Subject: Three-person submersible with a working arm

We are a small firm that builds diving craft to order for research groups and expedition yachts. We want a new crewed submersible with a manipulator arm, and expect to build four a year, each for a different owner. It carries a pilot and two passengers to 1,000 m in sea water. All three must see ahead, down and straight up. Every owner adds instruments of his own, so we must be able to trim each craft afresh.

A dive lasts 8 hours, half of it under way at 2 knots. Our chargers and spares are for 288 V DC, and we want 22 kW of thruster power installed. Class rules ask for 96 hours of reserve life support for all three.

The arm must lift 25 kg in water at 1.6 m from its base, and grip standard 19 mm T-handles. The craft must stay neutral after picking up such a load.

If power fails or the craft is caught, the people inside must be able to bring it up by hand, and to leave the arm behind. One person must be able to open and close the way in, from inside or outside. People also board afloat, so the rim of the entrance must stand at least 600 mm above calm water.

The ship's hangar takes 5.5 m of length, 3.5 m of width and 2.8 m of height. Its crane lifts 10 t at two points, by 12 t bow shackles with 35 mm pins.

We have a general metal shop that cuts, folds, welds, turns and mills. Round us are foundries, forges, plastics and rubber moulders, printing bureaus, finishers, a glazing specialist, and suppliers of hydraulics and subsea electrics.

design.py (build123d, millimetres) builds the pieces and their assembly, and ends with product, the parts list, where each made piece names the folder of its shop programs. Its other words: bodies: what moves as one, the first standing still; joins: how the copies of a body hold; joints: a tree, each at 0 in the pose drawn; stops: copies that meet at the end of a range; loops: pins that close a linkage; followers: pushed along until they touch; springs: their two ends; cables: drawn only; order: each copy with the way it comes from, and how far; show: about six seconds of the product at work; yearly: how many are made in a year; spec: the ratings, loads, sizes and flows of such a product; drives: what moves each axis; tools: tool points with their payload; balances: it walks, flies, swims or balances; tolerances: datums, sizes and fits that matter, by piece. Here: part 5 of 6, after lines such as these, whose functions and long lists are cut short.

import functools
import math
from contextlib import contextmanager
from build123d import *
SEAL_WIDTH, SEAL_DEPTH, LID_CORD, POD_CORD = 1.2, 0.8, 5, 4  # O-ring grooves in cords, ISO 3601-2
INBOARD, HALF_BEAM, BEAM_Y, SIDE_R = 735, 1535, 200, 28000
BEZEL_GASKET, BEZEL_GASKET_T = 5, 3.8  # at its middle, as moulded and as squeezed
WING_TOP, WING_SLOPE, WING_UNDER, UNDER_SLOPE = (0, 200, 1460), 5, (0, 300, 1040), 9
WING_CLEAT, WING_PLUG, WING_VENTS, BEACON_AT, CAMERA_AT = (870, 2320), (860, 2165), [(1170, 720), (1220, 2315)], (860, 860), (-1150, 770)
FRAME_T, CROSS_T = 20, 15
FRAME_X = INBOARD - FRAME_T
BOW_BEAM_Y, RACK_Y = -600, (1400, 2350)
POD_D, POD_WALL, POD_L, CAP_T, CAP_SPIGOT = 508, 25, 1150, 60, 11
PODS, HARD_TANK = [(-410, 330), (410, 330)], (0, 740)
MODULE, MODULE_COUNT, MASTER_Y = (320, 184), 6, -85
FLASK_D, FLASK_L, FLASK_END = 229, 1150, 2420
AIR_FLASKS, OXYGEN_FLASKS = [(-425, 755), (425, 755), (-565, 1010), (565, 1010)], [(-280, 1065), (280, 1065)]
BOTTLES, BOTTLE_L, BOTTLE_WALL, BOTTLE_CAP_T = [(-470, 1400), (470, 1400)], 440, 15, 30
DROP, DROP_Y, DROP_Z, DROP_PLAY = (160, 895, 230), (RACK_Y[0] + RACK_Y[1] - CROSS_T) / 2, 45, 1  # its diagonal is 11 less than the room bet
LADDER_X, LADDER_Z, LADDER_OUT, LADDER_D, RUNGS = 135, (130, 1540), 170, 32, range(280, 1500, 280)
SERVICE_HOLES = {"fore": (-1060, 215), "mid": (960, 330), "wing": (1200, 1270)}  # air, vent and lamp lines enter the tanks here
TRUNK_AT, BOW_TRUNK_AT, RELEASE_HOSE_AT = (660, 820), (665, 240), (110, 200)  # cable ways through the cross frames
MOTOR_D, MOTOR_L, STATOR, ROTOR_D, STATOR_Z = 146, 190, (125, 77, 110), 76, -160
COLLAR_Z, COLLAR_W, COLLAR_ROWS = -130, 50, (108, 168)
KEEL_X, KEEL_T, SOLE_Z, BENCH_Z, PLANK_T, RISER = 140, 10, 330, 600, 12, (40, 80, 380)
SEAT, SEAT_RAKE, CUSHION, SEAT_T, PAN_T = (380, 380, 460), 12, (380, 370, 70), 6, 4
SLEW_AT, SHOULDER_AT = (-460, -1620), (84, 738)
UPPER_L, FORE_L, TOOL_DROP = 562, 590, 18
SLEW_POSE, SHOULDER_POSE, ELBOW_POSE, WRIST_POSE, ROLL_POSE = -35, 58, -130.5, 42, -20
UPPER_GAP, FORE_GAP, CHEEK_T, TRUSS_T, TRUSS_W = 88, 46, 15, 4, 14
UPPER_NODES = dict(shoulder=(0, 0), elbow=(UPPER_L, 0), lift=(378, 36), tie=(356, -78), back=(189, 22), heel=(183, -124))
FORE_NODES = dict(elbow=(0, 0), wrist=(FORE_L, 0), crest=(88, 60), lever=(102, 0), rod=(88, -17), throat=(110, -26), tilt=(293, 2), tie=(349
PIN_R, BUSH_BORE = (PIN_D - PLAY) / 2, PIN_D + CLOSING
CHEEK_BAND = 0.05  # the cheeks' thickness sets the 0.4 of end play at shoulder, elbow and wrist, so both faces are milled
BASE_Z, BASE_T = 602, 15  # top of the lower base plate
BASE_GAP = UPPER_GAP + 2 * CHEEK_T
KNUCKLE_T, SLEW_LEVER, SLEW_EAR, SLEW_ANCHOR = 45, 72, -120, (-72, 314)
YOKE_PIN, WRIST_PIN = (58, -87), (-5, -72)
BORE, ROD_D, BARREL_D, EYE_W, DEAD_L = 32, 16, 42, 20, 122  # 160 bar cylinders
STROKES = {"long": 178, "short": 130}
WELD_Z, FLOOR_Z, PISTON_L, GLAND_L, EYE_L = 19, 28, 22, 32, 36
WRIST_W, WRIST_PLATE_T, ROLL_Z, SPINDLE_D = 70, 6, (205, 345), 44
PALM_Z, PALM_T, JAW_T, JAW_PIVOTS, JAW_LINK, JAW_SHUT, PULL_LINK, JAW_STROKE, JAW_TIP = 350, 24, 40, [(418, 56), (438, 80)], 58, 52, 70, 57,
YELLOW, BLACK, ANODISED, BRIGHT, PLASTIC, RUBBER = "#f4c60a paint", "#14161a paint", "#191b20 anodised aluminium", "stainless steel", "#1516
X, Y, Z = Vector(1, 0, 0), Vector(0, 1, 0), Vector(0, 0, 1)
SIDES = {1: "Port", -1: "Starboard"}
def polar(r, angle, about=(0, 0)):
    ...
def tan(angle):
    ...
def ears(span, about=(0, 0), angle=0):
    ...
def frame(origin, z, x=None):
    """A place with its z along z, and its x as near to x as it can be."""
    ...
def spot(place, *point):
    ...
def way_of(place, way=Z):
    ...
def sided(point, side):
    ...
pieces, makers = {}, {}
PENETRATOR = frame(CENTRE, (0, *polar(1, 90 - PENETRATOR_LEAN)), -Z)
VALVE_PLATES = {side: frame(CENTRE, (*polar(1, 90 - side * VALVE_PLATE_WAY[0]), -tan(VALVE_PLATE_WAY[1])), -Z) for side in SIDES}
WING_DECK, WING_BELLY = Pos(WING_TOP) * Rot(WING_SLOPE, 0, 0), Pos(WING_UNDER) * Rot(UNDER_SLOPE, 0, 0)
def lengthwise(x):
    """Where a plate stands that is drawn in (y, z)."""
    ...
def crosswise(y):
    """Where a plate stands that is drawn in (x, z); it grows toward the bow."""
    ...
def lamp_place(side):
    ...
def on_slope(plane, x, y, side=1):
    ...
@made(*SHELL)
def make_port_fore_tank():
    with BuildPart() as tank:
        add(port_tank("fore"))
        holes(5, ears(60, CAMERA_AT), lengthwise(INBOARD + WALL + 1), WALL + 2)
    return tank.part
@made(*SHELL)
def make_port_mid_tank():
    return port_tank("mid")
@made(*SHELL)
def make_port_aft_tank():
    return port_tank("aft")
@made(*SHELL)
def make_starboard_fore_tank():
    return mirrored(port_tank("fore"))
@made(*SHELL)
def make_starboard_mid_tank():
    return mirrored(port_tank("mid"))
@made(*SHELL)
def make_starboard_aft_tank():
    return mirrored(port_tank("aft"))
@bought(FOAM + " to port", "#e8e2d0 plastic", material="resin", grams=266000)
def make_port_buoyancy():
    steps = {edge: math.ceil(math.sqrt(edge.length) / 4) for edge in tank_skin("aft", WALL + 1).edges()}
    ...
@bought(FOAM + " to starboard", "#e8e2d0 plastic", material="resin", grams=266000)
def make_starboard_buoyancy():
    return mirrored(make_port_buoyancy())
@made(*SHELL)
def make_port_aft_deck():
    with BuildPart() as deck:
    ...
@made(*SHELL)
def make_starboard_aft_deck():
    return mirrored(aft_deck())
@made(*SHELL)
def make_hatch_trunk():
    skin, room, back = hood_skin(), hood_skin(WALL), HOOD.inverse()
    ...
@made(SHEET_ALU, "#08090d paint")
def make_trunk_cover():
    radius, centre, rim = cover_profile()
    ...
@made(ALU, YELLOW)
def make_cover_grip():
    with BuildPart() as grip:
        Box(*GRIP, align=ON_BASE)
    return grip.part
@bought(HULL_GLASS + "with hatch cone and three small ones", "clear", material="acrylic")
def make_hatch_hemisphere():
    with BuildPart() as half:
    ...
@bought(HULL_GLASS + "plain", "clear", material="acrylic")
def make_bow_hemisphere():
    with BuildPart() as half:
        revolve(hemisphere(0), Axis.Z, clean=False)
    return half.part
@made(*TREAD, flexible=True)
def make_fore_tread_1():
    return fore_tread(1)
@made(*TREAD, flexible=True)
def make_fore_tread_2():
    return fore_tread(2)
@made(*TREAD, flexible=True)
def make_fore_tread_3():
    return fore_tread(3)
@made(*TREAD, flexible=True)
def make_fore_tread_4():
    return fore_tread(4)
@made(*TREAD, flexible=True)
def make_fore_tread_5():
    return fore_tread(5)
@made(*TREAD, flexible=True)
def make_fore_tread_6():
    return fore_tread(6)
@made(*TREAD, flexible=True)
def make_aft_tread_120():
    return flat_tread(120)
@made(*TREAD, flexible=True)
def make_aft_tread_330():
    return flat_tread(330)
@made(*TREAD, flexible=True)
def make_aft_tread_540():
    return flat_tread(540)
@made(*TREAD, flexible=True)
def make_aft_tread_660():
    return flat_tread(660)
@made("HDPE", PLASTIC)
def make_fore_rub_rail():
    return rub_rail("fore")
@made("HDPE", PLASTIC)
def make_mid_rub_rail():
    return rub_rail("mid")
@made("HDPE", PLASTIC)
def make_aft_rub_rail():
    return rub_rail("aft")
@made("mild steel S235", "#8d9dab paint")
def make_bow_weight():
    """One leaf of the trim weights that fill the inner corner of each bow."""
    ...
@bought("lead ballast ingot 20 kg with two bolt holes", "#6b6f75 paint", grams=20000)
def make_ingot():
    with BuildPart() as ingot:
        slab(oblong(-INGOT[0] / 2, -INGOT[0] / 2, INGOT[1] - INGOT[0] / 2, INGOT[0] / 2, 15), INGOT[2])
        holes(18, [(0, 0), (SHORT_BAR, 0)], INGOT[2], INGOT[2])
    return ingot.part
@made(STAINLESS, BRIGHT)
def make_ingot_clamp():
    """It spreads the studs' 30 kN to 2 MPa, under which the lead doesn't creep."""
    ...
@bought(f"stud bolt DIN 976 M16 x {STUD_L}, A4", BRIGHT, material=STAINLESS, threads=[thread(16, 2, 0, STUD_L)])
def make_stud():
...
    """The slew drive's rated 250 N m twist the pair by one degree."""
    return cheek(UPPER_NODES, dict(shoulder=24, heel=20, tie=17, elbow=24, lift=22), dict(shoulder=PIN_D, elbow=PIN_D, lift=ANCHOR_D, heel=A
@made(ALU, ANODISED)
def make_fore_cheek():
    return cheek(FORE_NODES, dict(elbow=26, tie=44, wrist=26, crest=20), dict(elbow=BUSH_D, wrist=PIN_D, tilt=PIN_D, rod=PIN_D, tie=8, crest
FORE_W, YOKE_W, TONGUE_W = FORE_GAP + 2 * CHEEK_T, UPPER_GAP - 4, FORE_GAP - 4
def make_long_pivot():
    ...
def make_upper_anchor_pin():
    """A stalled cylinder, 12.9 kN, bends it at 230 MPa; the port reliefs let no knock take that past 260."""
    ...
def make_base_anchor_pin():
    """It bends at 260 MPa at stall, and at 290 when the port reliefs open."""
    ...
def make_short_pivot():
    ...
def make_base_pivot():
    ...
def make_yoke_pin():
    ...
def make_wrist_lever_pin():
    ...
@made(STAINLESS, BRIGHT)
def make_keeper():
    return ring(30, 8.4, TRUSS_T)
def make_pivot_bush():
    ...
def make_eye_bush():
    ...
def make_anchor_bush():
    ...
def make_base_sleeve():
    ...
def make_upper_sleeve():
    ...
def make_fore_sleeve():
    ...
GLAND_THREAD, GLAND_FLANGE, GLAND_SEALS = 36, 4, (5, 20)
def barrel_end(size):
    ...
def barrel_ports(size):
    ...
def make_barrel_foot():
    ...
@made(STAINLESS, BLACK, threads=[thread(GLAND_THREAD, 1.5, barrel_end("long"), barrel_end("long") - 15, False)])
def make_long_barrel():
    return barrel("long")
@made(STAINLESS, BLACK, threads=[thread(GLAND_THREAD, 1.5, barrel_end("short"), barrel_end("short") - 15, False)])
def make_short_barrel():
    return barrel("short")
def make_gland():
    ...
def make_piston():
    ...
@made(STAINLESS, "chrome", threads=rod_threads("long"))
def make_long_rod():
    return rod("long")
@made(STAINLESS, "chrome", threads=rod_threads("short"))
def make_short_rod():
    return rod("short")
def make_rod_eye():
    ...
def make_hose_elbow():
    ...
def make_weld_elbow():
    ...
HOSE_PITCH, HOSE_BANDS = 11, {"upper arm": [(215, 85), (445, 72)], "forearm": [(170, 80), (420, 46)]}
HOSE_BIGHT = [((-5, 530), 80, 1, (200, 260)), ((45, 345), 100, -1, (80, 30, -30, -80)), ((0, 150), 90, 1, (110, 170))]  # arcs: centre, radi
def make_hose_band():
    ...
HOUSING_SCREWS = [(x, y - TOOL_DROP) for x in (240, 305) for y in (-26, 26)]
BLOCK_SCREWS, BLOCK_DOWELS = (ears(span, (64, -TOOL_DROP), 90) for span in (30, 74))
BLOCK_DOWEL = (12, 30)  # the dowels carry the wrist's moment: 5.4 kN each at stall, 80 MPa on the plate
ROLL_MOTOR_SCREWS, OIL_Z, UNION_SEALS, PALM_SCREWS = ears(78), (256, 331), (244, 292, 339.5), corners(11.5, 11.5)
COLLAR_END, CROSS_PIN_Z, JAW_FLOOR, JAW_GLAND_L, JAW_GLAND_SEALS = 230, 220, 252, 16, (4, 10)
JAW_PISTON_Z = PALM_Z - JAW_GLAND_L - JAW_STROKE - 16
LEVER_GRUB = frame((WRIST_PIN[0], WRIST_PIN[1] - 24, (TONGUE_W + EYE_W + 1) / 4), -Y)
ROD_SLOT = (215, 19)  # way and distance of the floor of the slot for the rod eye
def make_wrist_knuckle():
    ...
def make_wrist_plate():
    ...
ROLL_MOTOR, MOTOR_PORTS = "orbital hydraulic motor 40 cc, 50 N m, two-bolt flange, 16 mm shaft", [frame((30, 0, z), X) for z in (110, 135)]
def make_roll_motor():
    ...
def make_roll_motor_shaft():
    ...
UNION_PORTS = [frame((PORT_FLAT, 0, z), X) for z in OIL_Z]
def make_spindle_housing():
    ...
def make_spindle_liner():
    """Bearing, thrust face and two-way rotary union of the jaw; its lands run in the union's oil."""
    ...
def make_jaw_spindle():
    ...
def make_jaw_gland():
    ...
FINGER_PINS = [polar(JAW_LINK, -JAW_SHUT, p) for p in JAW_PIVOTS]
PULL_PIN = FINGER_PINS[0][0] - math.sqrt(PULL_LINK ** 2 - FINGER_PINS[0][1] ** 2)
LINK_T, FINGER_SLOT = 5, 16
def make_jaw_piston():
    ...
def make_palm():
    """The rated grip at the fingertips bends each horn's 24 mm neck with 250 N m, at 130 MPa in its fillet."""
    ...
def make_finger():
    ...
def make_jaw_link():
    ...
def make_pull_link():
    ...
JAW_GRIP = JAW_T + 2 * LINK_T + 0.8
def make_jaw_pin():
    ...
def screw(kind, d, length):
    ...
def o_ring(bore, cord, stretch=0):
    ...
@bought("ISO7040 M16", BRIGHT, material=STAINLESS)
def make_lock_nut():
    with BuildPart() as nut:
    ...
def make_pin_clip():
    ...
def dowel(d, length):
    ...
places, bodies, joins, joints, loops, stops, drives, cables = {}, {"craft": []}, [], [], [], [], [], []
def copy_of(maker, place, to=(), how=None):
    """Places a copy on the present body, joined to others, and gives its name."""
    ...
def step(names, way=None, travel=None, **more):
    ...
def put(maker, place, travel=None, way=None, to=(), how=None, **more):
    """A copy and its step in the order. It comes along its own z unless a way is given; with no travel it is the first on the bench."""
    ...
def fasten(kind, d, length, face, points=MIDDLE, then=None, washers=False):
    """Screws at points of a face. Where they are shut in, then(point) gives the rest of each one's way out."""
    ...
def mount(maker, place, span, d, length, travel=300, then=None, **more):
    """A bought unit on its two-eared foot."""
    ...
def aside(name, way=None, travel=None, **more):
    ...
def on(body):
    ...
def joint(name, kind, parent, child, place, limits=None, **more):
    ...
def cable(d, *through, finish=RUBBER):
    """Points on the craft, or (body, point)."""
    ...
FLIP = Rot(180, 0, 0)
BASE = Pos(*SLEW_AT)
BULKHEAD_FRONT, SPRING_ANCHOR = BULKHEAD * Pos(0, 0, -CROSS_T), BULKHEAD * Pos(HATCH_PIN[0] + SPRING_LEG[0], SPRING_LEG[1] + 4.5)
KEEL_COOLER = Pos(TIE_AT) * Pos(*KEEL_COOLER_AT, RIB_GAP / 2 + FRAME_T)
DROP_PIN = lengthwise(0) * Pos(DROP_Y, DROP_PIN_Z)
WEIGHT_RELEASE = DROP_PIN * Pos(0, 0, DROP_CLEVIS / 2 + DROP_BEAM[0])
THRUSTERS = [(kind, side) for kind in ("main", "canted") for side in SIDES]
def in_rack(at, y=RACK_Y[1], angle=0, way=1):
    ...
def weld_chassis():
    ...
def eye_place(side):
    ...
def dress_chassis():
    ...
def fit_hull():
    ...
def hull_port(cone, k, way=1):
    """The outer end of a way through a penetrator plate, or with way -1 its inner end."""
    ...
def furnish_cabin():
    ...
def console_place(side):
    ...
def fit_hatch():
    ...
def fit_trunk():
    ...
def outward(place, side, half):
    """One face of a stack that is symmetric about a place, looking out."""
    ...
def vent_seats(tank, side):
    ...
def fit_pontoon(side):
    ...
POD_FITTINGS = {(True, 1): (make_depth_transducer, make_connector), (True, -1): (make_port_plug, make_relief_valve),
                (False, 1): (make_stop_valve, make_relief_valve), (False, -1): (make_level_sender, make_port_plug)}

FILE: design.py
def fill_rack():
    with aside("drop weight", -Z, 400):
        weight = put(make_drop_weight, Pos(0, DROP_Y, DROP_Z))
        lug = put(make_weight_lug, DROP_PIN * Pos(0, 0, -FRAME_T / 2), 100, Z, weight, "weld")
    joins.append([lug, "Weight release-1", "rests"])
    mount(make_weight_release, WEIGHT_RELEASE, RELEASE_SPAN, 8, 16, then=lambda point: [X * 60, Z * -500], path=[X * 120, Z * -500])
    mount(make_ballast_valves, in_rack(BALLAST_VALVES_AT), MANIFOLD_SPAN, 8, 20, 150)
    mount(make_air_manifold, in_rack(MANIFOLD_AT, RACK_Y[0] - CROSS_T, way=-1), MANIFOLD_SPAN, 8, 20, 150)
    for maker, at in ((make_ballast_pump, BALLAST_PUMP_AT), (make_power_unit, POWER_UNIT_AT)):
        mount(maker, in_rack(at, RACK_Y[1] - CROSS_T, way=-1), PUMP_SPAN, 8, 20, 1300, way=Z)
    for k, at in enumerate(VESSELS):
        face = in_rack(at, angle=TAB_ANGLE)
        middle = face * Pos(0, 0, -CAP_T - POD_L / 2)
        with aside(f"pod {k + 1}", Y, 1500):
            put(make_pod_tube, middle * Pos(0, 0, -POD_L / 2))
            for m in range(MODULE_COUNT * (at in PODS)):
                module = middle * Pos(0, 0, (m - MODULE_COUNT / 2) * MODULE[1]) * Rot(0, 0, TAB_ANGLE)
                with aside(f"module {k + 1}.{m + 1}", Y, POD_L + 100):
                    name = put(make_battery_module, module)
                    put(make_module_ring, module * Pos(0, 0, MODULE[1] / 2 - 4), 150, None, name, "glue")
                    if m == MODULE_COUNT - 1:
                        for maker, way in ((make_battery_master, Z), (make_leak_probe, -Z)):
                            put(maker, frame(module.position + Y * (MODULE[1] / 2 + MASTER_Y) + way * (MODULE[0] / 2), way, Y), 150, None, name, "glue")
            for end in SIDES:
                cap = outward(middle, end, POD_L / 2) * Rot(0, 0, TAB_ANGLE * (end < 0))
                if at in PODS:
                    last = f"Battery module-{k * MODULE_COUNT + (MODULE_COUNT if end > 0 else 1)}"
                    put(make_module_pad, outward(middle * Rot(0, 0, TAB_ANGLE), end, MODULE_COUNT * MODULE[1] / 2), 100, None, last, "glue")
                put(o_ring(2 * POD_SEAL_R - POD_CORD, POD_CORD), cap * Pos(0, 0, SEAL_DEPTH * POD_CORD / 2), 50)
                put(make_pod_cap, cap, 100)
                fasten("Cap", 8, 80, cap * Pos(0, 0, CAP_T), POD_SCREWS)
                for maker, port in zip(POD_FITTINGS[at in PODS, end], POD_PORTS):
                    put(maker, cap * Pos(*port, CAP_T), 50)
        for turn in (0, 180):
            put(make_pod_tab, face * Rot(0, 0, turn), 150)
        fasten("Hex", 12, 25, face * Pos(0, 0, 8), [p for r in TAB_R for p in ears(2 * r)])
    for at in AIR_FLASKS + OXYGEN_FLASKS + BOTTLES:
        name = build_bottle(at) if at in BOTTLES else put(make_air_flask if at in AIR_FLASKS else make_oxygen_flask, in_rack(at, FLASK_END, way=-1), 1400, Y)
        collar = in_rack(at, angle=180)
        with aside(f"collar of {name}", Y, 250):
            liner = put(make_flask_liner, collar * Pos(0, 0, (FRAME_T - CROSS_T) / 2), to=name, how="press")
            put(make_flask_collar, collar, 50, None, liner, "glue")
        fasten("Cap", 8, 35, collar * Pos(0, 0, FRAME_T), COLLAR_SCREWS)
        fasten("Cap", 8, 40, collar * PINCH)
    for x, z, angle in STERN_LAMPS:
        mount(make_flood_lamp, in_rack((x, z), angle=angle), LAMP_SPAN, 6, 16)
    rails = RACK_Y[1] + LADDER_FOOT_T
    with aside("ladder", Y, 400):
        put(make_ladder_rail, lengthwise(-LADDER_X) * Pos(rails, 0))
        step([copy_of(make_ladder_rung, frame((0, rails + LADDER_OUT, z), X), ("Ladder rail-1", "Ladder rail-2"), "weld") for z in RUNGS], X, 100)
        put(make_ladder_rail, lengthwise(LADDER_X) * Pos(rails, 0), 100)
        step([copy_of(make_ladder_foot, in_rack((side * LADDER_X, z)), f"Ladder rail-{1 + (side > 0)}", "weld") for side in SIDES for z in LADDER_Z], -Y, 50)
    for place in places["Ladder foot"]:
        fasten("Cap", 10, 20, place * Pos(0, 0, LADDER_FOOT_T), ears(76, angle=90), lambda point: [X * math.copysign(40, point.X), Y * 600])


def bottle_place(at):
    return in_rack(at, RACK_Y[1] + 40, 180)


def tray_place(at):
    return bottle_place(at) * frame((0, TRAY_Y, -BOTTLE_SPIGOT), X, -Z)


def build_bottle(at):
    head, tray = bottle_place(at), tray_place(at)
    with aside(f"bottle {at[0]}", Y, 700):
        tube = put(make_bottle_tube, head * Pos(0, 0, -BOTTLE_L))
        for maker, cap in ((make_bottle_head, head), (make_bottle_cap, outward(head, -1, BOTTLE_L))):
            with aside(f"{maker.piece} {at[0]}", way_of(cap), 500):
                put(maker, cap)
                put(o_ring(193, POD_CORD), cap * Pos(0, 0, -BOTTLE_SPIGOT / 2), 30, -way_of(cap))
                if maker is make_bottle_cap:
                    for p in DRIVES_AT:
                        mount(make_thruster_drive, outward(cap, -1, BOTTLE_SPIGOT) * Pos(*p), DRIVE_SPAN, 4, 12)
                else:
                    step([copy_of(make_connector, head * Pos(*p, BOTTLE_CAP_T)) for p in BOTTLE_PORTS.values()], Y, 40)
                    plate = put(make_bottle_tray, tray, 50, -Y)
                    fasten("Cap", 6, 16, outward(head, -1, BOTTLE_SPIGOT + PAN_T), [(x, -y) for x, y in TRAY_SCREWS])
                    for unit, p, span in ((make_converter, CONVERTER_AT, 104), (make_contactor, CONTACTOR_AT, 72), (make_main_fuse, FUSE_AT, SMALL_SPAN), (make_branch_fuses, BRANCHES_AT, SMALL_SPAN),
                                          (make_precharge_relay, PRECHARGE_AT, SMALL_SPAN), (make_insulation_monitor, MONITOR_AT, SMALL_SPAN)):
                        mount(unit, tray * ON_TRAY * Pos(*p), span, 4, 10)
                    put(make_leak_probe, tray * ON_TRAY * Pos(*PROBE_AT, -PAN_T) * FLIP, 200, None, plate, "glue")
                    mount(make_bottle_fan, tray * ON_TRAY * Pos(*FAN_AT, -PAN_T) * FLIP, FAN_SPAN, 4, 10)
                    put(make_tray_grommet, tray * ON_TRAY * Pos(*FAN_LEAD_AT), 200, None, plate, "press")
                    board = tray * ON_TRAY * Pos(*BOARD_AT)
                    step([copy_of(make_standoff, board * Pos(*p)) for p in BOARD_HOLES], Z, 200)
                    put(make_driver_board, board * Pos(0, 0, STANDOFF_H), 200)
                    fasten("Cap", 3, 6, board * Pos(0, 0, STANDOFF_H + BOARD_T), BOARD_HOLES)
            fasten("Cap", 6, 45, cap * Pos(0, 0, BOTTLE_CAP_T), BOTTLE_SCREWS)
    return tube


def fit_thruster(kind, side):
    name, place = f"{SIDES[side].lower()} {kind}", thruster_place(kind, side)
    up, ahead = lambda z: place * Pos(0, 0, z), way_of(place)
    with aside(name, way_of(place, -X), 900):
        housing = put(make_motor_housing, place)
        stator = put(make_stator, up(STATOR_Z), 200, -ahead, housing, "glue")
        with aside(name + " rotor", -ahead, 320), on(name):
            shaft = put(make_propeller_shaft, place)
            rotor = put(make_rotor, up(STATOR_Z), 200, -ahead, shaft, "glue")
            for z, way in zip(BEARING_Z, (ahead, -ahead)):
                inner = copy_of(make_bearing_inner_ring, up(z), shaft, "press")
                with on("craft"):
                    step([inner, copy_of(make_bearing_outer_ring, up(z), [housing] * (way == ahead), "press")], way, 140)
        with aside(name + " cap", -ahead, 60):
            put(make_motor_cap, up(-MOTOR_L))
            put(o_ring(120, 3), up(7 - MOTOR_L), 30)
            put(make_connector, up(-MOTOR_L - 32) * Pos(*MOTOR_PLUG) * FLIP, 40)
            put(make_hose_elbow, up(-MOTOR_L - 32) * Pos(0, -40) * FLIP, 80)
        fasten("Cap", 5, 20, up(-MOTOR_L - 10) * FLIP, MOTOR_SCREWS)
        put(make_shaft_seal, up(-7), 120, None, housing, "press")
        put(make_thruster_collar, up(COLLAR_Z), 280, None, housing, "clamp")
        fasten("Cap", 8, 40, up(COLLAR_Z) * COLLAR_PINCH)
        put(make_duct, place, 150)
        fasten("Cap", 6, 25, up(10), DUCT_SCREWS, washers=True)
        with on(name):
            put(dowel(DRIVE_PIN_D, 50), up(DRIVE_PIN_Z) * frame((-25, 0, 0), X), to=shaft, how="press", path=[way_of(place, X) * 50, ahead * 150])
            put(make_propeller, place, 150)
            put(make_spinner, up(HUB_Z[1]), 80, None, shaft, "glue")  # locked, since the propeller reverses
    fasten("Cap", 10, 30, up(COLLAR_Z) * frame((0, CROSS_T / 2, 0), Y), COLLAR_BOLTS, lambda point: [Y * -320 if kind == "main" else way_of(place, Y) * 85, X * side * 900])
    joint(name, "hinge", "craft", name, up(-100))
    drives.append({"joint": name, "by": [stator, rotor], "rated": 26, "peak": 45, "speed": 2000 * 6, "brake": False})


def fit_deck_gear():
    put(make_stern_plate, FRAME_TOP, 900, Y + Z * tan(WING_SLOPE))
    for place in STERN_PLATE_SCREWS:
        fasten("Button", 8, 20, place)
    mount(make_transducer, WING_DECK * Pos(*TRANSDUCER_AT), 96, 6, 12)
    for side, hand in SIDES.items():
        shackle = hand.lower() + " shackle"
        with on(shackle):
            put(make_shackle_bow, eye_place(side), 700, Vector(0, -1, 2).normalized())
            put(make_shackle_pin, eye_place(side), 300)
        joint(shackle, "hinge", "craft", shackle, eye_place(side), slack=True, holds_by="load")
    mount(make_beacon, on_slope(WING_DECK, *BEACON_AT), 96, 6.3, 25, 1200)
    mount(make_bow_camera, frame((INBOARD, *CAMERA_AT), -X, -Y), 60, 6.3, 25, 2000, lambda point: [X * -200, Z * 2000], way=Z)
    mount(make_valve_pack, VALVE_PACK, VALVE_PACK_SPAN, 8, 20, 1200)
    can = put(make_compensator, Pos(FRAME_X - 65, *COMPENSATOR_AT), path=[X * -150, Y * -1200])
    for at in COMPENSATOR_BANDS:
        mount(make_compensator_band, frame((FRAME_X, *at), -X, Y), BAND_SPAN, 8, 20, then=lambda point: [Z * (COMPENSATOR_AT[1] - at[1]), X * -130, Y * -1400],
              to=can, how="clamp", path=[X * -10, Z * (COMPENSATOR_AT[1] - at[1]), X * -130, Y * -1200])


VALVE_PACK = crosswise(BOW_BEAM_Y - FRAME_T) * Pos(*VALVE_PACK_AT)
YOKE = BASE * Rot(0, 0, SLEW_POSE)
SHOULDER = YOKE * frame((SHOULDER_AT[0], 0, SHOULDER_AT[1]), -Y, X)
UPPER = SHOULDER * Rot(0, 0, SHOULDER_POSE)
FORE = UPPER * Pos(UPPER_L, 0) * Rot(0, 0, ELBOW_POSE)
WRIST = FORE * Pos(FORE_L, 0) * Rot(0, 0, WRIST_POSE)
TOOL = WRIST * frame((0, -TOOL_DROP, 0), X, Y)
SPINDLE, JAW = TOOL * Rot(0, 0, ROLL_POSE), WRIST * Pos(0, -TOOL_DROP) * Rot(ROLL_POSE, 0, 0)
SLEW_Z = BASE_Z + BASE_GAP / 2
# joint: size, anchor pin and its body, rod pin and its body, the side of the ports
RAMS = {"slew": ("short", BASE * Pos(*SLEW_ANCHOR, SLEW_Z), "craft", YOKE * Pos(*SLEW_PIN, SLEW_Z), "yoke", 1),
        "shoulder": ("long", UPPER * Pos(*UPPER_NODES["lift"]), "upper arm", SHOULDER * Pos(*YOKE_PIN), "yoke", -1),
        "elbow": ("long", UPPER * Pos(*UPPER_NODES["heel"]), "upper arm", FORE * Pos(*FORE_NODES["rod"]), "forearm", 1),
        "wrist": ("short", FORE * Pos(*FORE_NODES["tilt"]), "forearm", WRIST * Pos(*WRIST_PIN), "wrist", 1)}


def ram_place(name):
    _, anchor, _, end, _, ports = RAMS[name]
    along = end.position - anchor.position
    return frame(anchor.position, along, way_of(anchor).cross(along) * ports)


def build_ram(name, way, travel):
    size, anchor, anchor_body, end, end_body, _ = RAMS[name]
    place, length = ram_place(name), (end.position - anchor.position).length
    up, ahead, out = lambda z: place * Pos(0, 0, z), way_of(place), length - DEAD_L - STROKES[size]
    gland_z = barrel_end(size) + GLAND_FLANGE - GLAND_L
    with aside(name + " ram", way, travel), on(name + " barrel"):
        tube = put(makers[size.capitalize() + " barrel"], place)
        heel = put(make_barrel_foot, place, 30, -ahead, tube, "weld")
        put(make_eye_bush if name == "wrist" else make_anchor_bush, anchor, 50, None, heel, "press")
        step([copy_of(make_weld_elbow, place * port, tube, "weld") for port in barrel_ports(size)], way_of(place, X), 20)
        with aside(name + " rod", ahead, 320), on(name + " rod"):
            bar = put(makers[size.capitalize() + " rod"], up(FLOOR_Z + out + PISTON_L))
            piston = put(make_piston, up(FLOOR_Z + out), 40, -ahead, bar, "glue")  # the locking compound seals the thread too
            put(o_ring(28, 2.5), up(FLOOR_Z + out + PISTON_L / 2), 30, -ahead)
        with aside(name + " gland", ahead, 300):
            gland = put(make_gland, up(gland_z))
            put(o_ring(29, 2.5), up(gland_z + GLAND_SEALS[0]), 20, -ahead)
            put(o_ring(ROD_D, 2.5), up(gland_z + GLAND_SEALS[1]), 20)
        with on(name + " rod"):
            put(make_rod_eye, frame(end.position, way_of(end), ahead), 60, ahead, bar, "glue")
    joint(name + " barrel", "hinge", anchor_body, name + " barrel", anchor)
    joint(name + " stroke", "slide", name + " barrel", name + " rod", up(gland_z), [-out, STROKES[size] - out])
    loops.append({"between": [name + " rod", end_body], "at": end.position, "axis": way_of(end)})
    stops.extend([{"joint": name + " stroke", "at": -out, "between": [piston, heel]}, {"joint": name + " stroke", "at": STROKES[size] - out, "between": [piston, gland]}])
    return [tube, piston]


def sleeve(maker, pin, side, way=None, travel=150):
    put(maker, outward(pin, side, EYE_W / 2 + 0.1), travel, way_of(pin) if way is None else way)

def build_hand():
    """Wrist, roll motor, rotary union and jaw."""
    ahead, across, up = way_of(TOOL), way_of(JAW), lambda z: SPINDLE * Pos(0, 0, z)
    housing = put(make_spindle_housing, TOOL)
    put(make_spindle_liner, TOOL, 200, -ahead, housing, "press")
    with aside("spindle", -ahead, 250), on("jaw"):
        put(make_jaw_spindle, SPINDLE)
        for z in UNION_SEALS:
            put(o_ring(40, 2.5), up(z), 130)
        shaft = copy_of(make_roll_motor_shaft, SPINDLE)
        with on("wrist"):
            step([shaft, copy_of(make_roll_motor, TOOL)], -ahead, 60)
        put(dowel(6, 50), up(CROSS_PIN_Z) * frame((-25, 0, 0), X), 100, None, "Jaw spindle-1", "press")
    fasten("Cap", 6, 20, TOOL * Pos(0, 0, ROLL_Z[0] - 8) * FLIP, ROLL_MOTOR_SCREWS)
    step([copy_of(make_hose_elbow, TOOL * port) for port in MOTOR_PORTS + UNION_PORTS], way_of(TOOL, X), 50)
    with aside("jaw piston", ahead, 120), on("jaw piston"):
        put(make_jaw_piston, SPINDLE)
        put(o_ring(16, 2.5), up(JAW_PISTON_Z + 6), 20, -ahead)
    with on("jaw"):
        with aside("jaw gland", ahead, 80):
            put(make_jaw_gland, up(PALM_Z - JAW_GLAND_L))
            put(o_ring(18.5, 1.5), up(PALM_Z - JAW_GLAND_L + JAW_GLAND_SEALS[0]), 15, -ahead)
            put(o_ring(12, 1.5), up(PALM_Z - JAW_GLAND_L + JAW_GLAND_SEALS[1]), 15)
        put(make_palm, JAW, 80, ahead)
        fasten("Cap", 5, 35, up(PALM_Z + PALM_T), PALM_SCREWS)
    with on("jaw piston"):
        put(dowel(6, 16), JAW * Pos(PULL_PIN, 0, -8), 80, None, "Jaw piston-1", "press")
    for name, half in (("upper", JAW), ("lower", JAW * FLIP)):
        pins = [half * Pos(*p) for p in FINGER_PINS]
        with on(name + " pull link"):
            put(make_pull_link, frame(spot(half, PULL_PIN, 0, LINK_T / 2 + 0.2), way_of(half), pins[0].position - spot(half, PULL_PIN, 0, 0)), 80)
        with on(name + " finger"):
            put(make_finger, half, 150, ahead)
        for pivot, which in zip(JAW_PIVOTS, (" inner link", " outer link")):
            with on(name + which):
                for side in SIDES:
                    put(make_jaw_link, outward(half * Pos(*pivot) * Rot(0, 0, -JAW_SHUT), side, JAW_T / 2 + 0.3), 80)
                for pin in (half * Pos(*pivot), half * Pos(*polar(JAW_LINK, -JAW_SHUT, pivot))):
                    head = frame(pin.position + across * (JAW_GRIP / 2), across, ahead)
                    put(make_jaw_pin, head, 100)
                    put(make_pin_clip, head * Pos(0, 0, -JAW_GRIP - 0.72), 15, -ahead)
            joint(name + which, "hinge", "jaw", name + which, half * Pos(*pivot))
        joint(name + " finger", "hinge", name + " inner link", name + " finger", pins[0])
        joint(name + " pull link", "hinge", "jaw piston", name + " pull link", half * Pos(PULL_PIN, 0))
        loops.append({"between": [name + " outer link", name + " finger"], "at": pins[1].position, "axis": across})
        loops.append({"between": [name + " pull link", name + " inner link"], "at": pins[0].position, "axis": across})
    put(make_wrist_knuckle, WRIST, 100, -ahead)
    for side in SIDES:
        put(make_pivot_bush, outward(WRIST, side, TONGUE_W / 2), 80, None, "Wrist knuckle-1", "press")
        dowels = [outward(WRIST * Pos(*at), side, WRIST_W / 2 + WRIST_PLATE_T - BLOCK_DOWEL[1]) for at in BLOCK_DOWELS]
        step([copy_of(dowel(*BLOCK_DOWEL), place, "Wrist knuckle-1", "press") for place in dowels], way_of(WRIST) * side, 60)
        put(make_wrist_plate, WRIST * Pos(0, 0, side * (WRIST_W + WRIST_PLATE_T) / 2 - WRIST_PLATE_T / 2), 60, way_of(WRIST) * side)
        fasten("Flange", 8, 16, outward(WRIST, side, WRIST_W / 2 + WRIST_PLATE_T), [(x, side * y) for x, y in BLOCK_SCREWS + HOUSING_SCREWS])
    joint("roll", "hinge", "wrist", "jaw", up(sum(ROLL_Z) / 2))
    joint("jaw", "slide", "jaw", "jaw piston", up(PALM_Z - 8), [0, JAW_STROKE])
    stops.extend([{"joint": "jaw", "at": 0, "between": ["Finger-1", "Finger-2"]}, {"joint": "jaw", "at": JAW_STROKE, "between": ["Jaw piston-1", "Jaw gland-1"]}])
    # Roll and jaw are fed at 100 bar: the jaw's piston pulls 2,000 N, and the fingers grip with 1,400 N when shut.
    drives.append({"joint": "roll", "by": ["Roll motor-1", shaft], "rated": 50, "peak": 60, "speed": 120, "brake": True})
    drives.append({"joint": "jaw", "by": ["Jaw spindle-1", "Jaw piston-1"], "rated": 2000, "peak": 3100, "speed": JAW_STROKE / 2, "brake": True})

def link_side(link_name, place, gap, side, ties):
    """A cheek with its truss, screwed together on the bench."""
    across = way_of(place) * side
    with aside(f"{link_name} side {side}", across, 200):
        plate = put(makers[link_name + " cheek"], place * Pos(0, 0, side * (gap + CHEEK_T) / 2 - CHEEK_T / 2))
        lattice = put(makers[link_name + " truss"], place * Pos(0, 0, side * (gap / 2 + CHEEK_T + TRUSS_T / 2) - TRUSS_T / 2), 30, across)
        face = outward(place, side, gap / 2 + CHEEK_T + TRUSS_T)
        fasten("Flange", 8, 16, face, [(x, side * y) for x, y in ties])
        if link_name == "Fore":
            put(make_pivot_bush, face, 40, None, (plate, lattice), "press")
    return face


def build_arm():
    across, rams = way_of(UPPER), {}
    with aside("arm", Z, 2400):
        with aside("forearm"), on("forearm"):
            with aside("hand"), on("wrist"):
                build_hand()
            rams["wrist"] = build_ram("wrist", way_of(WRIST, (*polar(1, ROD_SLOT[0]), 0)), 200)
            with on("wrist"):
                put(make_wrist_lever_pin, RAMS["wrist"][3], 120)
                fasten("Set", 6, 10, WRIST * LEVER_GRUB * Pos(0, 0, PIN_R - 14))
            put(make_short_pivot, WRIST, 150)
            put(make_short_pivot, RAMS["wrist"][1], 150)
            for side in SIDES:
                sleeve(make_fore_sleeve, RAMS["wrist"][1], side, across * side)
            for side in (-1, 1):
                face = link_side("Fore", FORE, FORE_GAP, side, [FORE_NODES["tie"], FORE_NODES["crest"]])
                fasten("Flange", 8, 16, face, [(x, side * y) for x, y in (FORE_NODES["wrist"], FORE_NODES["tilt"])])
                if side < 0:
                    put(make_short_pivot, RAMS["elbow"][3], 150)
                    sleeve(make_fore_sleeve, RAMS["elbow"][3], -1)
                    rams["elbow"] = build_ram("elbow", across, 150)
                    sleeve(make_fore_sleeve, RAMS["elbow"][3], 1)
        with on("upper arm"):
            put(make_long_pivot, FORE, 200)
            put(make_upper_anchor_pin, RAMS["elbow"][1], 200)
            for side in SIDES:
                sleeve(make_upper_sleeve, RAMS["elbow"][1], side, across * side)
            far = link_side("Upper", UPPER, UPPER_GAP, -1, [UPPER_NODES["tie"]])
            put(make_long_pivot, UPPER, 200)
            put(make_upper_anchor_pin, RAMS["shoulder"][1], 200)
            sleeve(make_upper_sleeve, RAMS["shoulder"][1], -1)
            with aside("yoke", across, 250), on("yoke"):
                build_yoke(rams)
            sleeve(make_upper_sleeve, RAMS["shoulder"][1], 1)
            near = link_side("Upper", UPPER, UPPER_GAP, 1, [UPPER_NODES["tie"]])
            for side, face in ((-1, far), (1, near)):
                fasten("Flange", 8, 16, face, [(UPPER_NODES[n][0], side * UPPER_NODES[n][1]) for n in ("shoulder", "elbow", "lift", "heel")])
        rams["slew"] = build_ram("slew", way_of(YOKE, (*polar(1, SLEW_EAR), 0)), 300)
        with on("yoke"):
            put(make_yoke_pin, RAMS["slew"][3], 400, -Z)
            step([copy_of(screw("Set screw", 6, 6), YOKE * Pos(0, 0, z) * EAR_GRUB * Pos(0, 0, PIN_R - 11)) for z in KNUCKLE_Z], way_of(YOKE * EAR_GRUB), 30)
        put(make_base_pivot, BASE * Pos(0, 0, SLEW_Z), 400, -Z)
        put(make_base_anchor_pin, RAMS["slew"][1], 400, -Z)
        for side in SIDES:
            sleeve(make_base_sleeve, RAMS["slew"][1], side, Z * side, 700)
        put(make_base_plate, BASE * Pos(0, 0, BASE_Z - BASE_T), 400, -Z)
        put(make_base_web, BASE * lengthwise(WEB_X - WEB_T / 2) * Pos(0, BASE_Z), 700, Z)
        step([copy_of(make_base_post, BASE * Pos(*p, SLEW_Z)) for p in BASE_POSTS], Z, 700)
        put(make_base_plate, BASE * Pos(0, 0, BASE_Z + BASE_GAP), 600)
        for side in SIDES:
            face = outward(BASE * Pos(0, 0, SLEW_Z), side, BASE_GAP / 2 + BASE_T)
            fasten("Flange", 8, 16, face, [(0, 0), (SLEW_ANCHOR[0], side * SLEW_ANCHOR[1])])
            fasten("Hex", 12, 40, face, [(x, side * y) for x, y in WEB_SCREWS + BASE_POSTS])
        mount(make_hose_cutter, BASE * Pos(*CUTTER_AT, BASE_Z + BASE_GAP + BASE_T), CUTTER_SPAN, 8, 16, 600)
        mount(make_anode, BASE * Pos(*ARM_ANODE_AT, BASE_Z + BASE_GAP + BASE_T) * Rot(0, 0, 90), ANODE_SPAN, 8, 16, 600)
        step([copy_of(make_pull_stud, BASE * Pos(*at, BASE_Z - BASE_T), f"Arm release-{k + 1}", "clamp") for k, at in enumerate(ARM_STUDS)], -Z, 60)
    # A cylinder's torque changes with its lever. Peak is the most, rated the least with which it lifts; the shoulder's holds to 60 degrees above level,
    # and falls to 450 N m at the top, where load and arm ask 360
    for name, parent, child, place, limits, rated, peak, speed in (
            ("slew", "craft", "yoke", BASE * Pos(0, 0, SLEW_Z), [-85, 35], 250, 920, 15),
            ("shoulder", "yoke", "upper arm", UPPER, [-84.5, 35.5], 950, 1340, 15),
            ("elbow", "upper arm", "forearm", FORE, [-2, 128], 450, 1150, 20),
            ("wrist", "forearm", "wrist", WRIST, [-78, 22], 370, 920, 30)):
        joint(name, "hinge", parent, child, place, limits)
        drives.append({"joint": name, "by": rams[name], "rated": rated, "peak": peak, "speed": speed, "brake": True})  # no brakes: pilot-operated checks hold all six functions


def build_yoke(rams):
    across, pin = way_of(SHOULDER), RAMS["shoulder"][3]
    put(make_yoke_plate, SHOULDER * Pos(0, 0, -YOKE_W / 2))
    for k, z in enumerate(KNUCKLE_Z):
        with aside(f"knuckle {k + 1}", across, 150):
            knuckle = put(make_slew_knuckle, YOKE * Pos(0, 0, z))
            for side in SIDES:
                put(make_pivot_bush, outward(YOKE * Pos(0, 0, z + KNUCKLE_T / 2), side, KNUCKLE_T / 2), 40, None, knuckle, "press")
                step([copy_of(dowel(5, 30), outward(SHOULDER * Pos(*at), side, FORE_GAP / 2 - 15), knuckle, "press") for at in YOKE_DOWELS[k::2]], across * side, 60)
    put(make_yoke_pin, pin, 200)
    sleeve(make_fore_sleeve, pin, -1)
    rams["shoulder"] = build_ram("shoulder", across, 150)
    sleeve(make_fore_sleeve, pin, 1)
    put(make_yoke_plate, SHOULDER * Pos(0, 0, FORE_GAP / 2), 100)
    for k, side in enumerate((-1, 1)):
        face = outward(SHOULDER, side, YOKE_W / 2)
        put(make_yoke_strap, SHOULDER * Pos(0, 0, side * (YOKE_W + STRAP_T) / 2 - STRAP_T / 2), 60, across * side)
        for height, screws in ((STRAP_T, YOKE_SCREWS[:2]), (0, YOKE_SCREWS[2:])):
            fasten("Cap", 8, 35, face * Pos(0, 0, height), [(x, side * y) for x, y in screws])
        put(make_pivot_bush, face, 80, None, f"Yoke plate-{k + 1}", "press")
        fasten("Set", 6, 10, places["Yoke plate"][k] * YOKE_GRUB * Pos(0, 0, PIN_R - 16))


def run_hoses():
    """Twelve 1/8 inch hoses run from the valve pack through the guillotine and along the back of the links.
    The bight inboard of the base pays out the 200 mm that slew and shoulder draw, the bow over the wrist its 70; the elbow is drawn at its tightest."""
    top = BASE_Z + BASE_GAP + BASE_T
    for body, place in zip(HOSE_BANDS, (UPPER, FORE)):
        with on(body):
            step([copy_of(make_hose_band, place * frame(at, X, Y)) for at in HOSE_BANDS[body]], in_place="tied")
    for k, (function, end) in enumerate((f, e) for f in ("slew", "shoulder", "elbow", "wrist", "roll", "jaw") for e in (0, 1)):
        lane, tier = (k % 4 - 1.5) * 11, k // 4 * 11
        x, z = VALVE_PORTS[k]
        way = [spot(VALVE_PACK, x, 82, z), spot(VALVE_PACK, x, 150, z), spot(BASE, CUTTER_AT[0] - lane, 850 - tier, 560), spot(BASE, CUTTER_AT[0] - lane, 740, top + tier),
               spot(BASE, CUTTER_AT[0] - lane, CUTTER_AT[1] + 30, top + 20 + tier), spot(BASE, CUTTER_AT[0] - lane, CUTTER_AT[1] - 60, top + 20 + tier)]
        link_points = lambda body, place, *points: [(body, spot(place, u, w + tier, lane)) for u, w in points]
        if function != "slew":
            way += [spot(BASE, *polar(r + lane * hand, angle, about), top + 24 + tier) for about, r, hand, angles in HOSE_BIGHT for angle in angles]
            way += [*link_points("yoke", SHOULDER, (-175, 32)), *link_points("upper arm", UPPER, (45, 105), (150, 87))]
        if function not in ("slew", "shoulder"):
            way += link_points("upper arm", UPPER, HOSE_BANDS["upper arm"][0])
        if function in ("wrist", "roll", "jaw"):
            way += [*link_points("upper arm", UPPER, (370, 80), HOSE_BANDS["upper arm"][1], (510, 60), (580, 32)), *link_points("forearm", FORE, (50, 78), HOSE_BANDS["forearm"][0], (270, 72))]
        if function in ("roll", "jaw"):
            port = TOOL * (MOTOR_PORTS if function == "roll" else UNION_PORTS)[end]
            way += [*link_points("forearm", FORE, (360, 50), HOSE_BANDS["forearm"][1], (470, 50), (535, 66)), *link_points("wrist", WRIST, (60, 62))]
            way += [("wrist", spot(port, 0, 0, 40) - way_of(TOOL) * 15 + way_of(WRIST) * lane), ("wrist", spot(port, 0, 0, 14))]
        else:
            port = ram_place(function) * barrel_ports(RAMS[function][0])[end]
            if function == "slew":
                way += [spot(BASE, -30 - lane, 480, top + 32), spot(BASE, 50 - lane, 400, top), ("slew barrel", spot(port, 0, 0, 90))]
            if function == "elbow":
                way += [("upper arm", spot(UPPER, 260 + 40 * end, w, 33 * (2 * end - 1))) for w in (55, -10)]
            way += [(function + " barrel", spot(port, 0, 0, 42)), (function + " barrel", spot(port, 0, 0, 14))]
        cable(9, *way)


def rack_lane(k, side):
    """Lane k of five, or with None the middle one, forward through both rack frames."""
    x, z = TRUNK_AT if k is None else polar(21, 72 * k, TRUNK_AT)
    return [Vector(side * x, y, z + rise) for y, rise in ((2490, 130), (2400, 0), (2280, 0), (1460, 0), (1330, 0))]


def under_ribs(k, side):
    """Lane k down between the hull and the penetrator ribs, and inboard under them."""
    return [sided(p, side) for p in ((500 + 18 * k, 985, 620), (370 + 18 * k, 925, 470), (270 + 12 * k, 925, 350 - 10 * k))]


def to_bow(side):
    """Along the side frame, through the bow beam and into the fore tank."""
    (x, z), hole = BOW_TRUNK_AT, SERVICE_HOLES["fore"]
    return [sided(p, side) for p in ((690, 900, 720), (688, 600, 400), (680, 0, 215), (x, -540, z), (x, -650, z), *((610 - 50 * side, y, hole[1]) for y in (-690, -820)), *((u, *hole) for u in (650, 700, 760, 820)))]


def to_port(cone, k, way=1):
    return [spot(hull_port(cone, k, way), 0, 0, z) for z in (105, 55)]


def from_bottle(side, port):
    return [spot(bottle_place(BOTTLES[side > 0]), *BOTTLE_PORTS[port], z) for z in (85, 130)]


def to_manifold(x, z):
    return [Vector(x + math.copysign(70, x), 1020, MANIFOLD_AT[1] - 50 + z), *(Vector(x, y, MANIFOLD_AT[1] + z) for y in (1200, 1275))]


def run_cables():
    for side, pod in zip((-1, 1), PODS):
        s, forward = lambda *point: sided(point, side), to_bow(side)
        cable(16, *from_bottle(side, "battery"), s(520, 2560, 900), *(spot(in_rack(pod, angle=TAB_ANGLE), *POD_PORTS[1], out) + Z * rise for out, rise in ((135, 30), (55, 0))))
        for kind, way in (("main", [s(690, 2490, 1200), s(800, 2380, 1050), s(850, 2000, 1050)]), ("canted", [s(690, 2500, 1160), s(790, 2380, 1020), s(850, 1800, 1040), s(1400, 1560, 1060)])):
            cable(14, *from_bottle(side, kind), *way, *(spot(thruster_place(kind, side), *MOTOR_PLUG, -MOTOR_L - z) for z in (130, 87)))
        cable(14, *from_bottle(side, "cabin"), *rack_lane(0, side), s(640, 1100, 700), *under_ribs(0, side), s(150, 925, 295), *to_port(PENETRATOR, 2 + side))
        y = SERVICE_HOLES["fore"][0]
        cable(8, *from_bottle(side, "lamps"), *rack_lane(1, side), *(p + Z * LEAD_RISE for p in forward), s(930, y, 440), s(960, y, 560), s(1000, y - 110, 610), s(1070, y - 240, 520),
              *(spot(lamp_place(side), 0, 0, BEZEL_Z + BEZEL_GASKET_T + d) for d in (-80, BEZEL_FLOOR)))
        for x, z, _ in STERN_LAMPS[(side > 0)::2]:
            cable(8, *from_bottle(side, "lamps"), (x + side * 40, 2460, z + 110), (x + side * 40, RACK_Y[1] + 25, z + 51 + 23 * bool(x)))
        valves = [p + Vector(-12, 0, -12) for p in forward[:5]] + [spot(VALVE_PACK, -105, 20, 50)] if side < 0 else [s(620, 1100, 720), *under_ribs(1, side), *to_manifold(55, 0)]
        cable(8, *from_bottle(side, "valves"), *rack_lane(2, side), *valves)
        pump = POWER_UNIT_AT if side < 0 else BALLAST_PUMP_AT
        cable(12, *from_bottle(side, "pump"), s(240, 2440, 1500), s(240, 2280, 1500), s(150, 2200, pump[1] + 100), s(50, 2200, pump[1] + (80 if side < 0 else 56)))
    cable(8, *from_bottle(1, "valves"), *rack_lane(4, 1), *(p + Vector(10, 0, -14) for p in to_bow(1)[:7]), (650, -860, 260), (705, -880, 400), (708, -940, 440), (708, -1100, 450),
          *((x, CAMERA_AT[0], z) for x, z in ((709, 505), (INBOARD - 7, 560), (INBOARD - 5, 620), (INBOARD - 5, CAMERA_AT[1] - 20))))
    cable(8, *from_bottle(1, "valves"), (255, 2440, 1505), (255, 2280, 1505), (200, 2050, 1300), (125, 1930, 1175), (50, 1850, 1160), *(spot(WELL_FLOOR, *BILGE_PUMP_AT, z) for z in (-30, 0)))
    cable(8, *from_bottle(1, "valves"), (330, 2500, 900), *(spot(in_rack(BALLAST_VALVES_AT), *p) for p in ((225, -70, 100), (130, 20, 80), (70, 20, 80))))
    sender = places["Level sender"][0]
    cable(6, *from_bottle(1, "valves"), *rack_lane(3, 1), (600, 1100, 690), (300, 1020, 600), *(spot(sender, 0, 0, z) + X * x for x, z in ((70, 70), (0, 65), (0, 40))))
    cable(6, *(spot(WING_DECK, *TRANSDUCER_AT, z) for z in (0, -35)), (480, 1990, 1555), (650, 1900, 1480), (690, 1700, 1150), (697, 1650, 1010), (697, 1600, 900), *rack_lane(None, 1)[3:],
          (640, 1100, 740), *under_ribs(2, 1), (120, 900, 255), *to_port(PENETRATOR, 0))
    y, z = SERVICE_HOLES["wing"]
    cable(6, *(spot(on_slope(WING_DECK, *BEACON_AT), 0, 0, d) for d in (0, -60)), (850, 1120, 1320), *((x, y, z + LEAD_RISE) for x in (800, 760, 730, 700)), (660, y - 10, z - 35), (670, 1130, 1090),
          (680, 1080, 760), *under_ribs(3, 1), (120, 965, 325), *to_port(PENETRATOR, 2))


def run_pipes():
    gas, service = VALVE_PLATES[1], VALVE_PLATES[-1]
    for side in SIDES:
        s = lambda *point: sided(point, side)
        for kind, way in (("main", [s(900, 1990, 1260), s(1020, 1930, 1170)]), ("canted", [s(1100, 1590, 1070), s(1400, 1530, 1110)])):
            can = oil_can_place(kind, side)
            start = [spot(can, 0, -y, 80) for y in (33, 70)] if kind == "main" else [spot(can, 0, 0, z) for z in (110, 150)]
            cable(6, *start, *way, *(spot(thruster_place(kind, side), 0, -40, -MOTOR_L - z) for z in (90, 46)))
        for k, (tank, (y, z)) in enumerate(SERVICE_HOLES.items()):  # twin hose: blow air, and the vent's pilot air
            way = [s(15 * k + 10, 1275, MANIFOLD_AT[1] - 30), s(100, 1020 - 12 * k, 250), s(600, 1020 - 12 * k, 200)]
            way += {"fore": [s(640, 820, 140), s(680, 600, 165), *(p - Z * HOSE_DROP for p in to_bow(side)[2:-3])], "mid": [s(650, y, z - 20)],
                    "wing": [s(660, 930, 380), s(680, 935, 520), s(692, 1020, 700), s(692, 1110, 1090), s(672, y - 10, z - 35)]}[tank]
            if tank == "wing":
                x, v = FLOOD_VALVES[1]
                cable(6, way[-1], s(600, 1260, 1240), s(500, 1400, 1230), s(490, 1560, 1190), s(430, 1700, 1160), s(x + 35, v, 1175), s(x + 25, v, WELL_FLOOR.position.Z))
            way += [s(x, y, z - HOSE_DROP) for x in (700, 730, 760, 800)] + [s(860, y, 440), s(870, y, 560), s(900, y - 110, 620)] * (tank == "fore")
            first, *others = vent_seats(tank, side)
            cable(10, *way, spot(first, 0, 0, -170), spot(first, 0, 0, -102))
            for vent in others:
                between = [s(850, 1150, 1400), s(850, 1750, 1450)] if tank == "wing" else [s(1150, -600, 820)]
                cable(6, spot(first, 0, 0, -102), spot(first, 60, 0, -150), *between, spot(vent, 0, 0, -160), spot(vent, 0, 0, -102))
        for k, (x, z) in enumerate(p for p in AIR_FLASKS if p[0] * side > 0):
            cable(8, (x, FLASK_END - FLASK_L - 70, z), (x, 1140, z), s(480, 1060, 710), *under_ribs(-1 - k, side), *to_manifold(side * (20 + 20 * k), 30), finish=BRIGHT)
    # The port valve plate: main and reserve oxygen, and the air to and from the hand valve that pilots the emergency blow.
    for k, (x, z), way in zip((1, 2), OXYGEN_FLASKS, ([(0, 1110, 1060), (400, 1080, 990)], [(450, 1100, 1030)])):
        cable(8, (x, FLASK_END - FLASK_L - 70, z), (x + 15, 1140, z), *way, *to_port(gas, k), finish=BRIGHT)
    for k, lane in ((0, 4), (3, 5)):
        cable(8, *to_manifold(10 + 8 * k, 0)[::-1], *under_ribs(lane, 1)[::-1], (615 + 15 * k, 1005, 750), *to_port(gas, k), finish=BRIGHT)
    # The starboard valve plate: coolant to and from the keel cooler, oil to the weight's pin puller, and oil to the arm's guillotine and clamps.
    for k, x in ((0, -110), (3, -40)):
        cable(8, *to_port(service, k)[::-1], spot(KEEL_COOLER, x - 30, 10, 260), *(spot(KEEL_COOLER, x, 15, z) for z in (100, 50)), finish=BRIGHT)
    weight, arm = to_port(service, 2)[::-1], [*to_port(service, 1)[::-1], (-680, 960, 790), *(p + Vector(16, 0, 10) for p in to_bow(-1)[:5]), (-650, -800, 400)]
    x, z = RELEASE_HOSE_AT
    cable(6, *weight, (-630, 1040, 800), *under_ribs(4, -1), (-80, 1020, 190), (60, 1150, 215), *((x, y, z) for y in (1320, 1450)), *(spot(WEIGHT_RELEASE, -u, 0, 80) for u in (150, 30)))
    cable(6, *arm, (-660, -920, 740), spot(BASE, CUTTER_AT[0] - 40, CUTTER_AT[1] + 22, BASE_Z + BASE_GAP + BASE_T + 70))
    for at in ARM_STUDS:
        cable(6, arm[-1], (-540, -900, 380), spot(BASE, at[0] + 20, at[1] + 30, 400), *(spot(BASE, *at, SHELF_Z - z) for z in (110, 70)))
    floor, valves = in_rack(HARD_TANK, angle=TAB_ANGLE) * Pos(*POD_PORTS[0]), in_rack(BALLAST_VALVES_AT)
    cable(12, (53, 2060, BALLAST_PUMP_AT[1] + 53), (150, 2080, 1225), (620, 2170, 1240), *((660, y, 1240) for y in (2280, 2340, 2400)), (620, 2470, 1180), (300, 2490, 880),
          spot(valves, 200, -90, 100), *(spot(valves, x, -20, 80) for x in (130, 70)))
    cable(12, *(spot(floor, 0, 0, z) for z in (55, 100)), *(spot(valves, 0, v, z) for v, z in ((-110, 145), (-40, 155), (0, 140), (0, 110))))
    for k in (0, 1):  # pressure and return between power unit and valve pack
        u, v = polar(21 * k, 288, TRUNK_AT)
        cable(12, *((x, y - 20 * k, z) for x, y, z in ((-95, 2050, POWER_UNIT_AT[1]), (-220, 2030, 1275), (-480, 1980, 1235), (-640, 1820, 1200), (-697, 1680, 1110), (-697, 1650, 1010), (-697, 1600, 900))),
              (-u, 1480, v), (-u, 1330, v), (-670, 900, 735 + 15 * k), (-672, 600, 430 + 15 * k), (-660, 0, 185 + 15 * k), (-650, -540, 232 + 15 * k), (-650, -660, 232 + 15 * k), spot(VALVE_PACK, -105, 15 * k, 85))
    # The compensator holds the valve pack's solenoid cover over the sea's pressure and, by a hose of 12 mm bore, the power unit's case and inlet.
    (x, y, z), (u, v) = (FRAME_X - 65, COMPENSATOR_AT[0], COMPENSATOR_AT[1] - 150), polar(23, 252, TRUNK_AT)
    cable(8, (x, y, z), (560, -700, 105), (0, -660, 118), spot(VALVE_PACK, 105, -20, 50))
    bends = [polar(60, angle, (y + 20, z)) for angle in range(180, 361, 30)] + [polar(55, angle, (BOW_BEAM_Y - 10, 172)) for angle in range(180, 89, -30)]
    cable(16, *((x + 2, *p) for p in bends), (655, -540, 222), (655, -300, 175), (660, 0, 170), (665, 300, 205), (665, 600, 340), (665, 950, 560), (660, 1200, 730),
          *((u, RACK_Y[0] + way, v) for way in (-70, 0, 70)), (600, 1600, 790), (490, 1700, 880), (420, 1790, 1020), (380, 1920, 1190), (220, 2000, 1300), (95, 2010, POWER_UNIT_AT[1]))


def wire_cabin():
    for side in SIDES:
        s, desk = lambda *point: sided(point, side), console_place(side) * DESK
        cable(10, *to_port(PENETRATOR, 2 + side, -1)[::-1], s(70, 420, 510), s(175, 420, 510), s(205, 570, 640), s(205, 570, 720), s(250, 550, 750))
        for p in DESK_PLACES:
            cable(5, spot(desk, *p, 0), spot(desk, *p, -20), s(CONSOLE_AT[0], 450, DAIS_Z + PLANK_T + 135 + 15 * side))
        cable(6, s(250, 550, 730), s(210, 575, 715), s(210, 575, 640), s(200, 350, 520), s(200, COOLER_AT[0] + 145, 520))
        x, y = COOLANT_WAY[0] + 6 * side, COOLANT_WAY[1] - 10
        cable(5, (TELEPHONE_AT[0] + 30, TELEPHONE_AT[1] + 75, 735 + 8 * side), (-490, y - 15, 740 + 8 * side), (x, y, 715), (x, y, 650),
              *((u, 450 + 8 * side, 520) for u in (-190, -110)), *to_port(PENETRATOR, 1 + side, -1))
        cable(6, (HAND_PUMP_AT[0] + 15 * side, HAND_PUMP_AT[1] + 45, 790), (-420 + 15 * side, 490, 830), (-390 + 15 * side, 590, 930), *to_port(VALVE_PLATES[-1], (3 + side) // 2, -1), finish=BRIGHT)
    cable(6, (250, 550, 770), (198, 565, 720), (198, 565, 640), (175, 380, 500), (-175, 380, 500), (-198, 565, 640), (-198, 565, 720), (-250, 550, 770))
    cable(5, (-350, 370, 740), (-390, 295, 715), (-490, 292, 715), (TELEPHONE_AT[0] + 30, TELEPHONE_AT[1] - 75, 730))
    cable(5, (-250, 550, 790), (-218, 575, 720), (-218, 575, 640), (-180, 395, 490), (180, 395, 490), (218, 575, 640), (218, 575, 715), (360, 580, 715), (*polar(90, 130, SCRUBBER_AT), 740))
    for k in range(len(PENETRATOR_PORTS)):
        panel = console_place(1) * DESK * Pos(45, DESK_PLACES[1][1] + 27 - 18 * k, 35)
        cable(6, *to_port(VALVE_PLATES[1], k, -1)[::-1], *((x, y, 925 + 8 * k) for x, y in ((405, 545), (395, 470))), spot(panel, 47, 10, 0), panel.position, finish=BRIGHT)
    coolant = [*((COOLANT_WAY[0] + 6, COOLANT_WAY[1] + 6, z) for z in (800, 720, 650)), (-400, 430, 570)]
    cable(8, *to_port(VALVE_PLATES[-1], 0, -1)[::-1], *coolant, (-280, 300, 500), (-260, COOLER_AT[0] + 145, 490))
    cable(8, *to_port(VALVE_PLATES[-1], 3, -1)[::-1], (-400, 600, 950), *(Vector(p) - X * 12 for p in coolant), *((x, 370, 470) for x in (-175, 175)), (250, 300, 485), (260, COOLER_AT[0] + 145, 490))
    cable(8, *((x, y, 430) for x, y in ((-220, COOLER_AT[0] + 145), (-210, 310), (-160, 340), (160, 340), (210, 310), (220, COOLER_AT[0] + 145))))


def wire_bank(pod, bottle):
    """Inside a battery pod, and inside its junction bottle."""
    ys, (u, v), half = [RACK_Y[1] - CAP_T - POD_L / 2 + (m - 2.5) * MODULE[1] for m in range(MODULE_COUNT)], pod, MODULE[0] / 2
    lid, master = v + half, ys[-1] + MASTER_Y
    for a, b in zip(ys, ys[1:]):
        cable(10, (u + 80, a + 50, lid), (u + 80, (a + b) / 2, lid + 30), (u + 80, b - 50, lid), finish="red rubber")
    cable(10, (u, ys[0] - 70, lid), *((u, y, lid + 32) for y in (ys[0] - 25, *ys[:-1], master - 70)))
    cable(10, (u - 90, ys[-1] - 50, lid), (u - 80, master + 20, lid + 25), (u - 50, master, lid + 30), finish="red rubber")
    cable(10, (u, master + 70, lid + 32), (u, ys[-1] + 10, lid + 32), *((u, y, lid + 50) for y in (ys[-1] + 75, ys[-1] + 105, RACK_Y[1] - 20)))
    cable(3, *((x, master, z) for x, z in ((u + 10, v - half - 4), *(polar(215, angle, pod) for angle in range(-60, 61, 15)), (u + 50, lid + 44))))
    cable(3, *((u, RACK_Y[1] - y, v - r) for y, r in ((20, 210), (75, 210), (175, 195))), *((x, master + 30, z) for x, z in (*(polar(215, angle, pod) for angle in range(-75, 61, 15)), (u + 50, lid + 44))))
    head, tray = bottle_place(bottle), tray_place(bottle) * ON_TRAY
    inner, over = lambda port: spot(head, *BOTTLE_PORTS[port], BOTTLE_CAP_T - 20), lambda p, z: spot(tray, *p, z)
    board = {name: spot(tray * Pos(*BOARD_AT), *p, STANDOFF_H + BOARD_T) for name, p in BOARD_PLUGS.items()}
    fuse, contactor, converter, branches, precharge, monitor = (over(*p) for p in ((FUSE_AT, 36), (CONTACTOR_AT, 66), (CONVERTER_AT, 36), (BRANCHES_AT, 36), (PRECHARGE_AT, 40), (MONITOR_AT, 30)))
    main, canted = (over((BOTTLE_L - 2 * BOTTLE_SPIGOT - 60, 25), z) for z in (60, 32))

    def loom(point):
        """Over the units, where the leads run."""
        return Vector(point.X, point.Y + 15 * (point in (main, canted)), tray.position.Z + 85)

    for d, port, end in ((8, "battery", fuse), (8, "main", main), (8, "canted", canted), (5, "pump", branches), (4, "lamps", branches), (5, "cabin", converter), (5, "valves", converter),
                         (4, "cabin", board["CAN"]), (4, "cabin", board["stop loop"]), (5, "valves", board["solenoids A"]), (5, "valves", board["solenoids B"]),
                         *((3, port, board["CAN out"]) for port in ("battery", "pump", "lamps", "valves"))):
        cable(d, inner(port), inner(port) - Y * 40, loom(end), end)
    for d, a, b in ((8, fuse, contactor), (8, contactor, branches), (8, branches, main), (8, branches, canted), (4, fuse, precharge), (4, precharge, branches), (4, fuse, converter), (3, converter, monitor),
                    (4, converter, board["24V in"]), (3, board["contactor"], contactor), (3, board["contactor"], precharge), (3, board["CAN out"], monitor), (3, monitor, main), (3, monitor, canted)):
        cable(d, a, loom(a), loom(b), b, finish="red rubber")
    for start, end in ((converter, over((FAN_AT[0] + 38, 0), -22)), (board["leak probe"], over((PROBE_AT[0] - 15, 0), -9))):
        cable(3, start, loom(start), *(over(FAN_LEAD_AT, z) for z in (60, 8, -2, -12)), end)


def stow_sling():
    """Each leg of the lifting sling lies from its shackle across the trunk's brow, and back to the knot in the middle."""
    for side in SIDES:
        brow = lambda r, angle, z: spot(BULKHEAD_FRONT, *polar(r, 180 + side * angle, (165, 0)), 20 * (side - 1) - z)
        cable(40, *((SIDES[side].lower() + " shackle", spot(eye_place(side), 112, -side * y, 0)) for y in (-25, 30)), *(brow(766, angle, 8) for angle in (56, 41, 26, 11, -4, -19, -34)), brow(750, -40, 20),
              *(brow(730, angle, 24) for angle in (-34, -17, 0)), brow(760, 4, 55), brow(745, 0, 95), brow(725, -5, 65), finish="#1aa7d8 fabric")


weld_chassis()
dress_chassis()
fit_hull()
furnish_cabin()
fit_hatch()
for pontoon in SIDES:
    fit_pontoon(pontoon)
fit_trunk()
fill_rack()
for thruster in THRUSTERS:
    fit_thruster(*thruster)
fit_deck_gear()
build_arm()
run_hoses()
run_cables()
run_pipes()
wire_cabin()
for bank in zip(PODS, BOTTLES):
    wire_bank(*bank)
stow_sling()


def copies(maker):
    return [Part(maker().wrapped.Moved(place.wrapped)) for place in places[maker.piece]]


def oil_way(port, depth, bar):
    """From a hose elbow to the room that it fills."""
    return {"of": "oil", "bar": bar, "in": spot(port, 0, 0, 10), "out": spot(port, 0, 0, -depth), "bore": 1.5}


def cheek_band(length):
    """A cheek's upper face, from its lower one."""
    return {"datums": [[length / 3, 0, 0]], "features": [{"at": [length / 3, 0, CHEEK_T], "place": CHEEK_BAND}]}


if __name__ == "__main__":
    assembly = Compound(children=[
        *copies(make_side_frame),  # Side frame
        *copies(make_bow_beam),  # Bow beam
        *copies(make_hatch_frame),  # Hatch frame
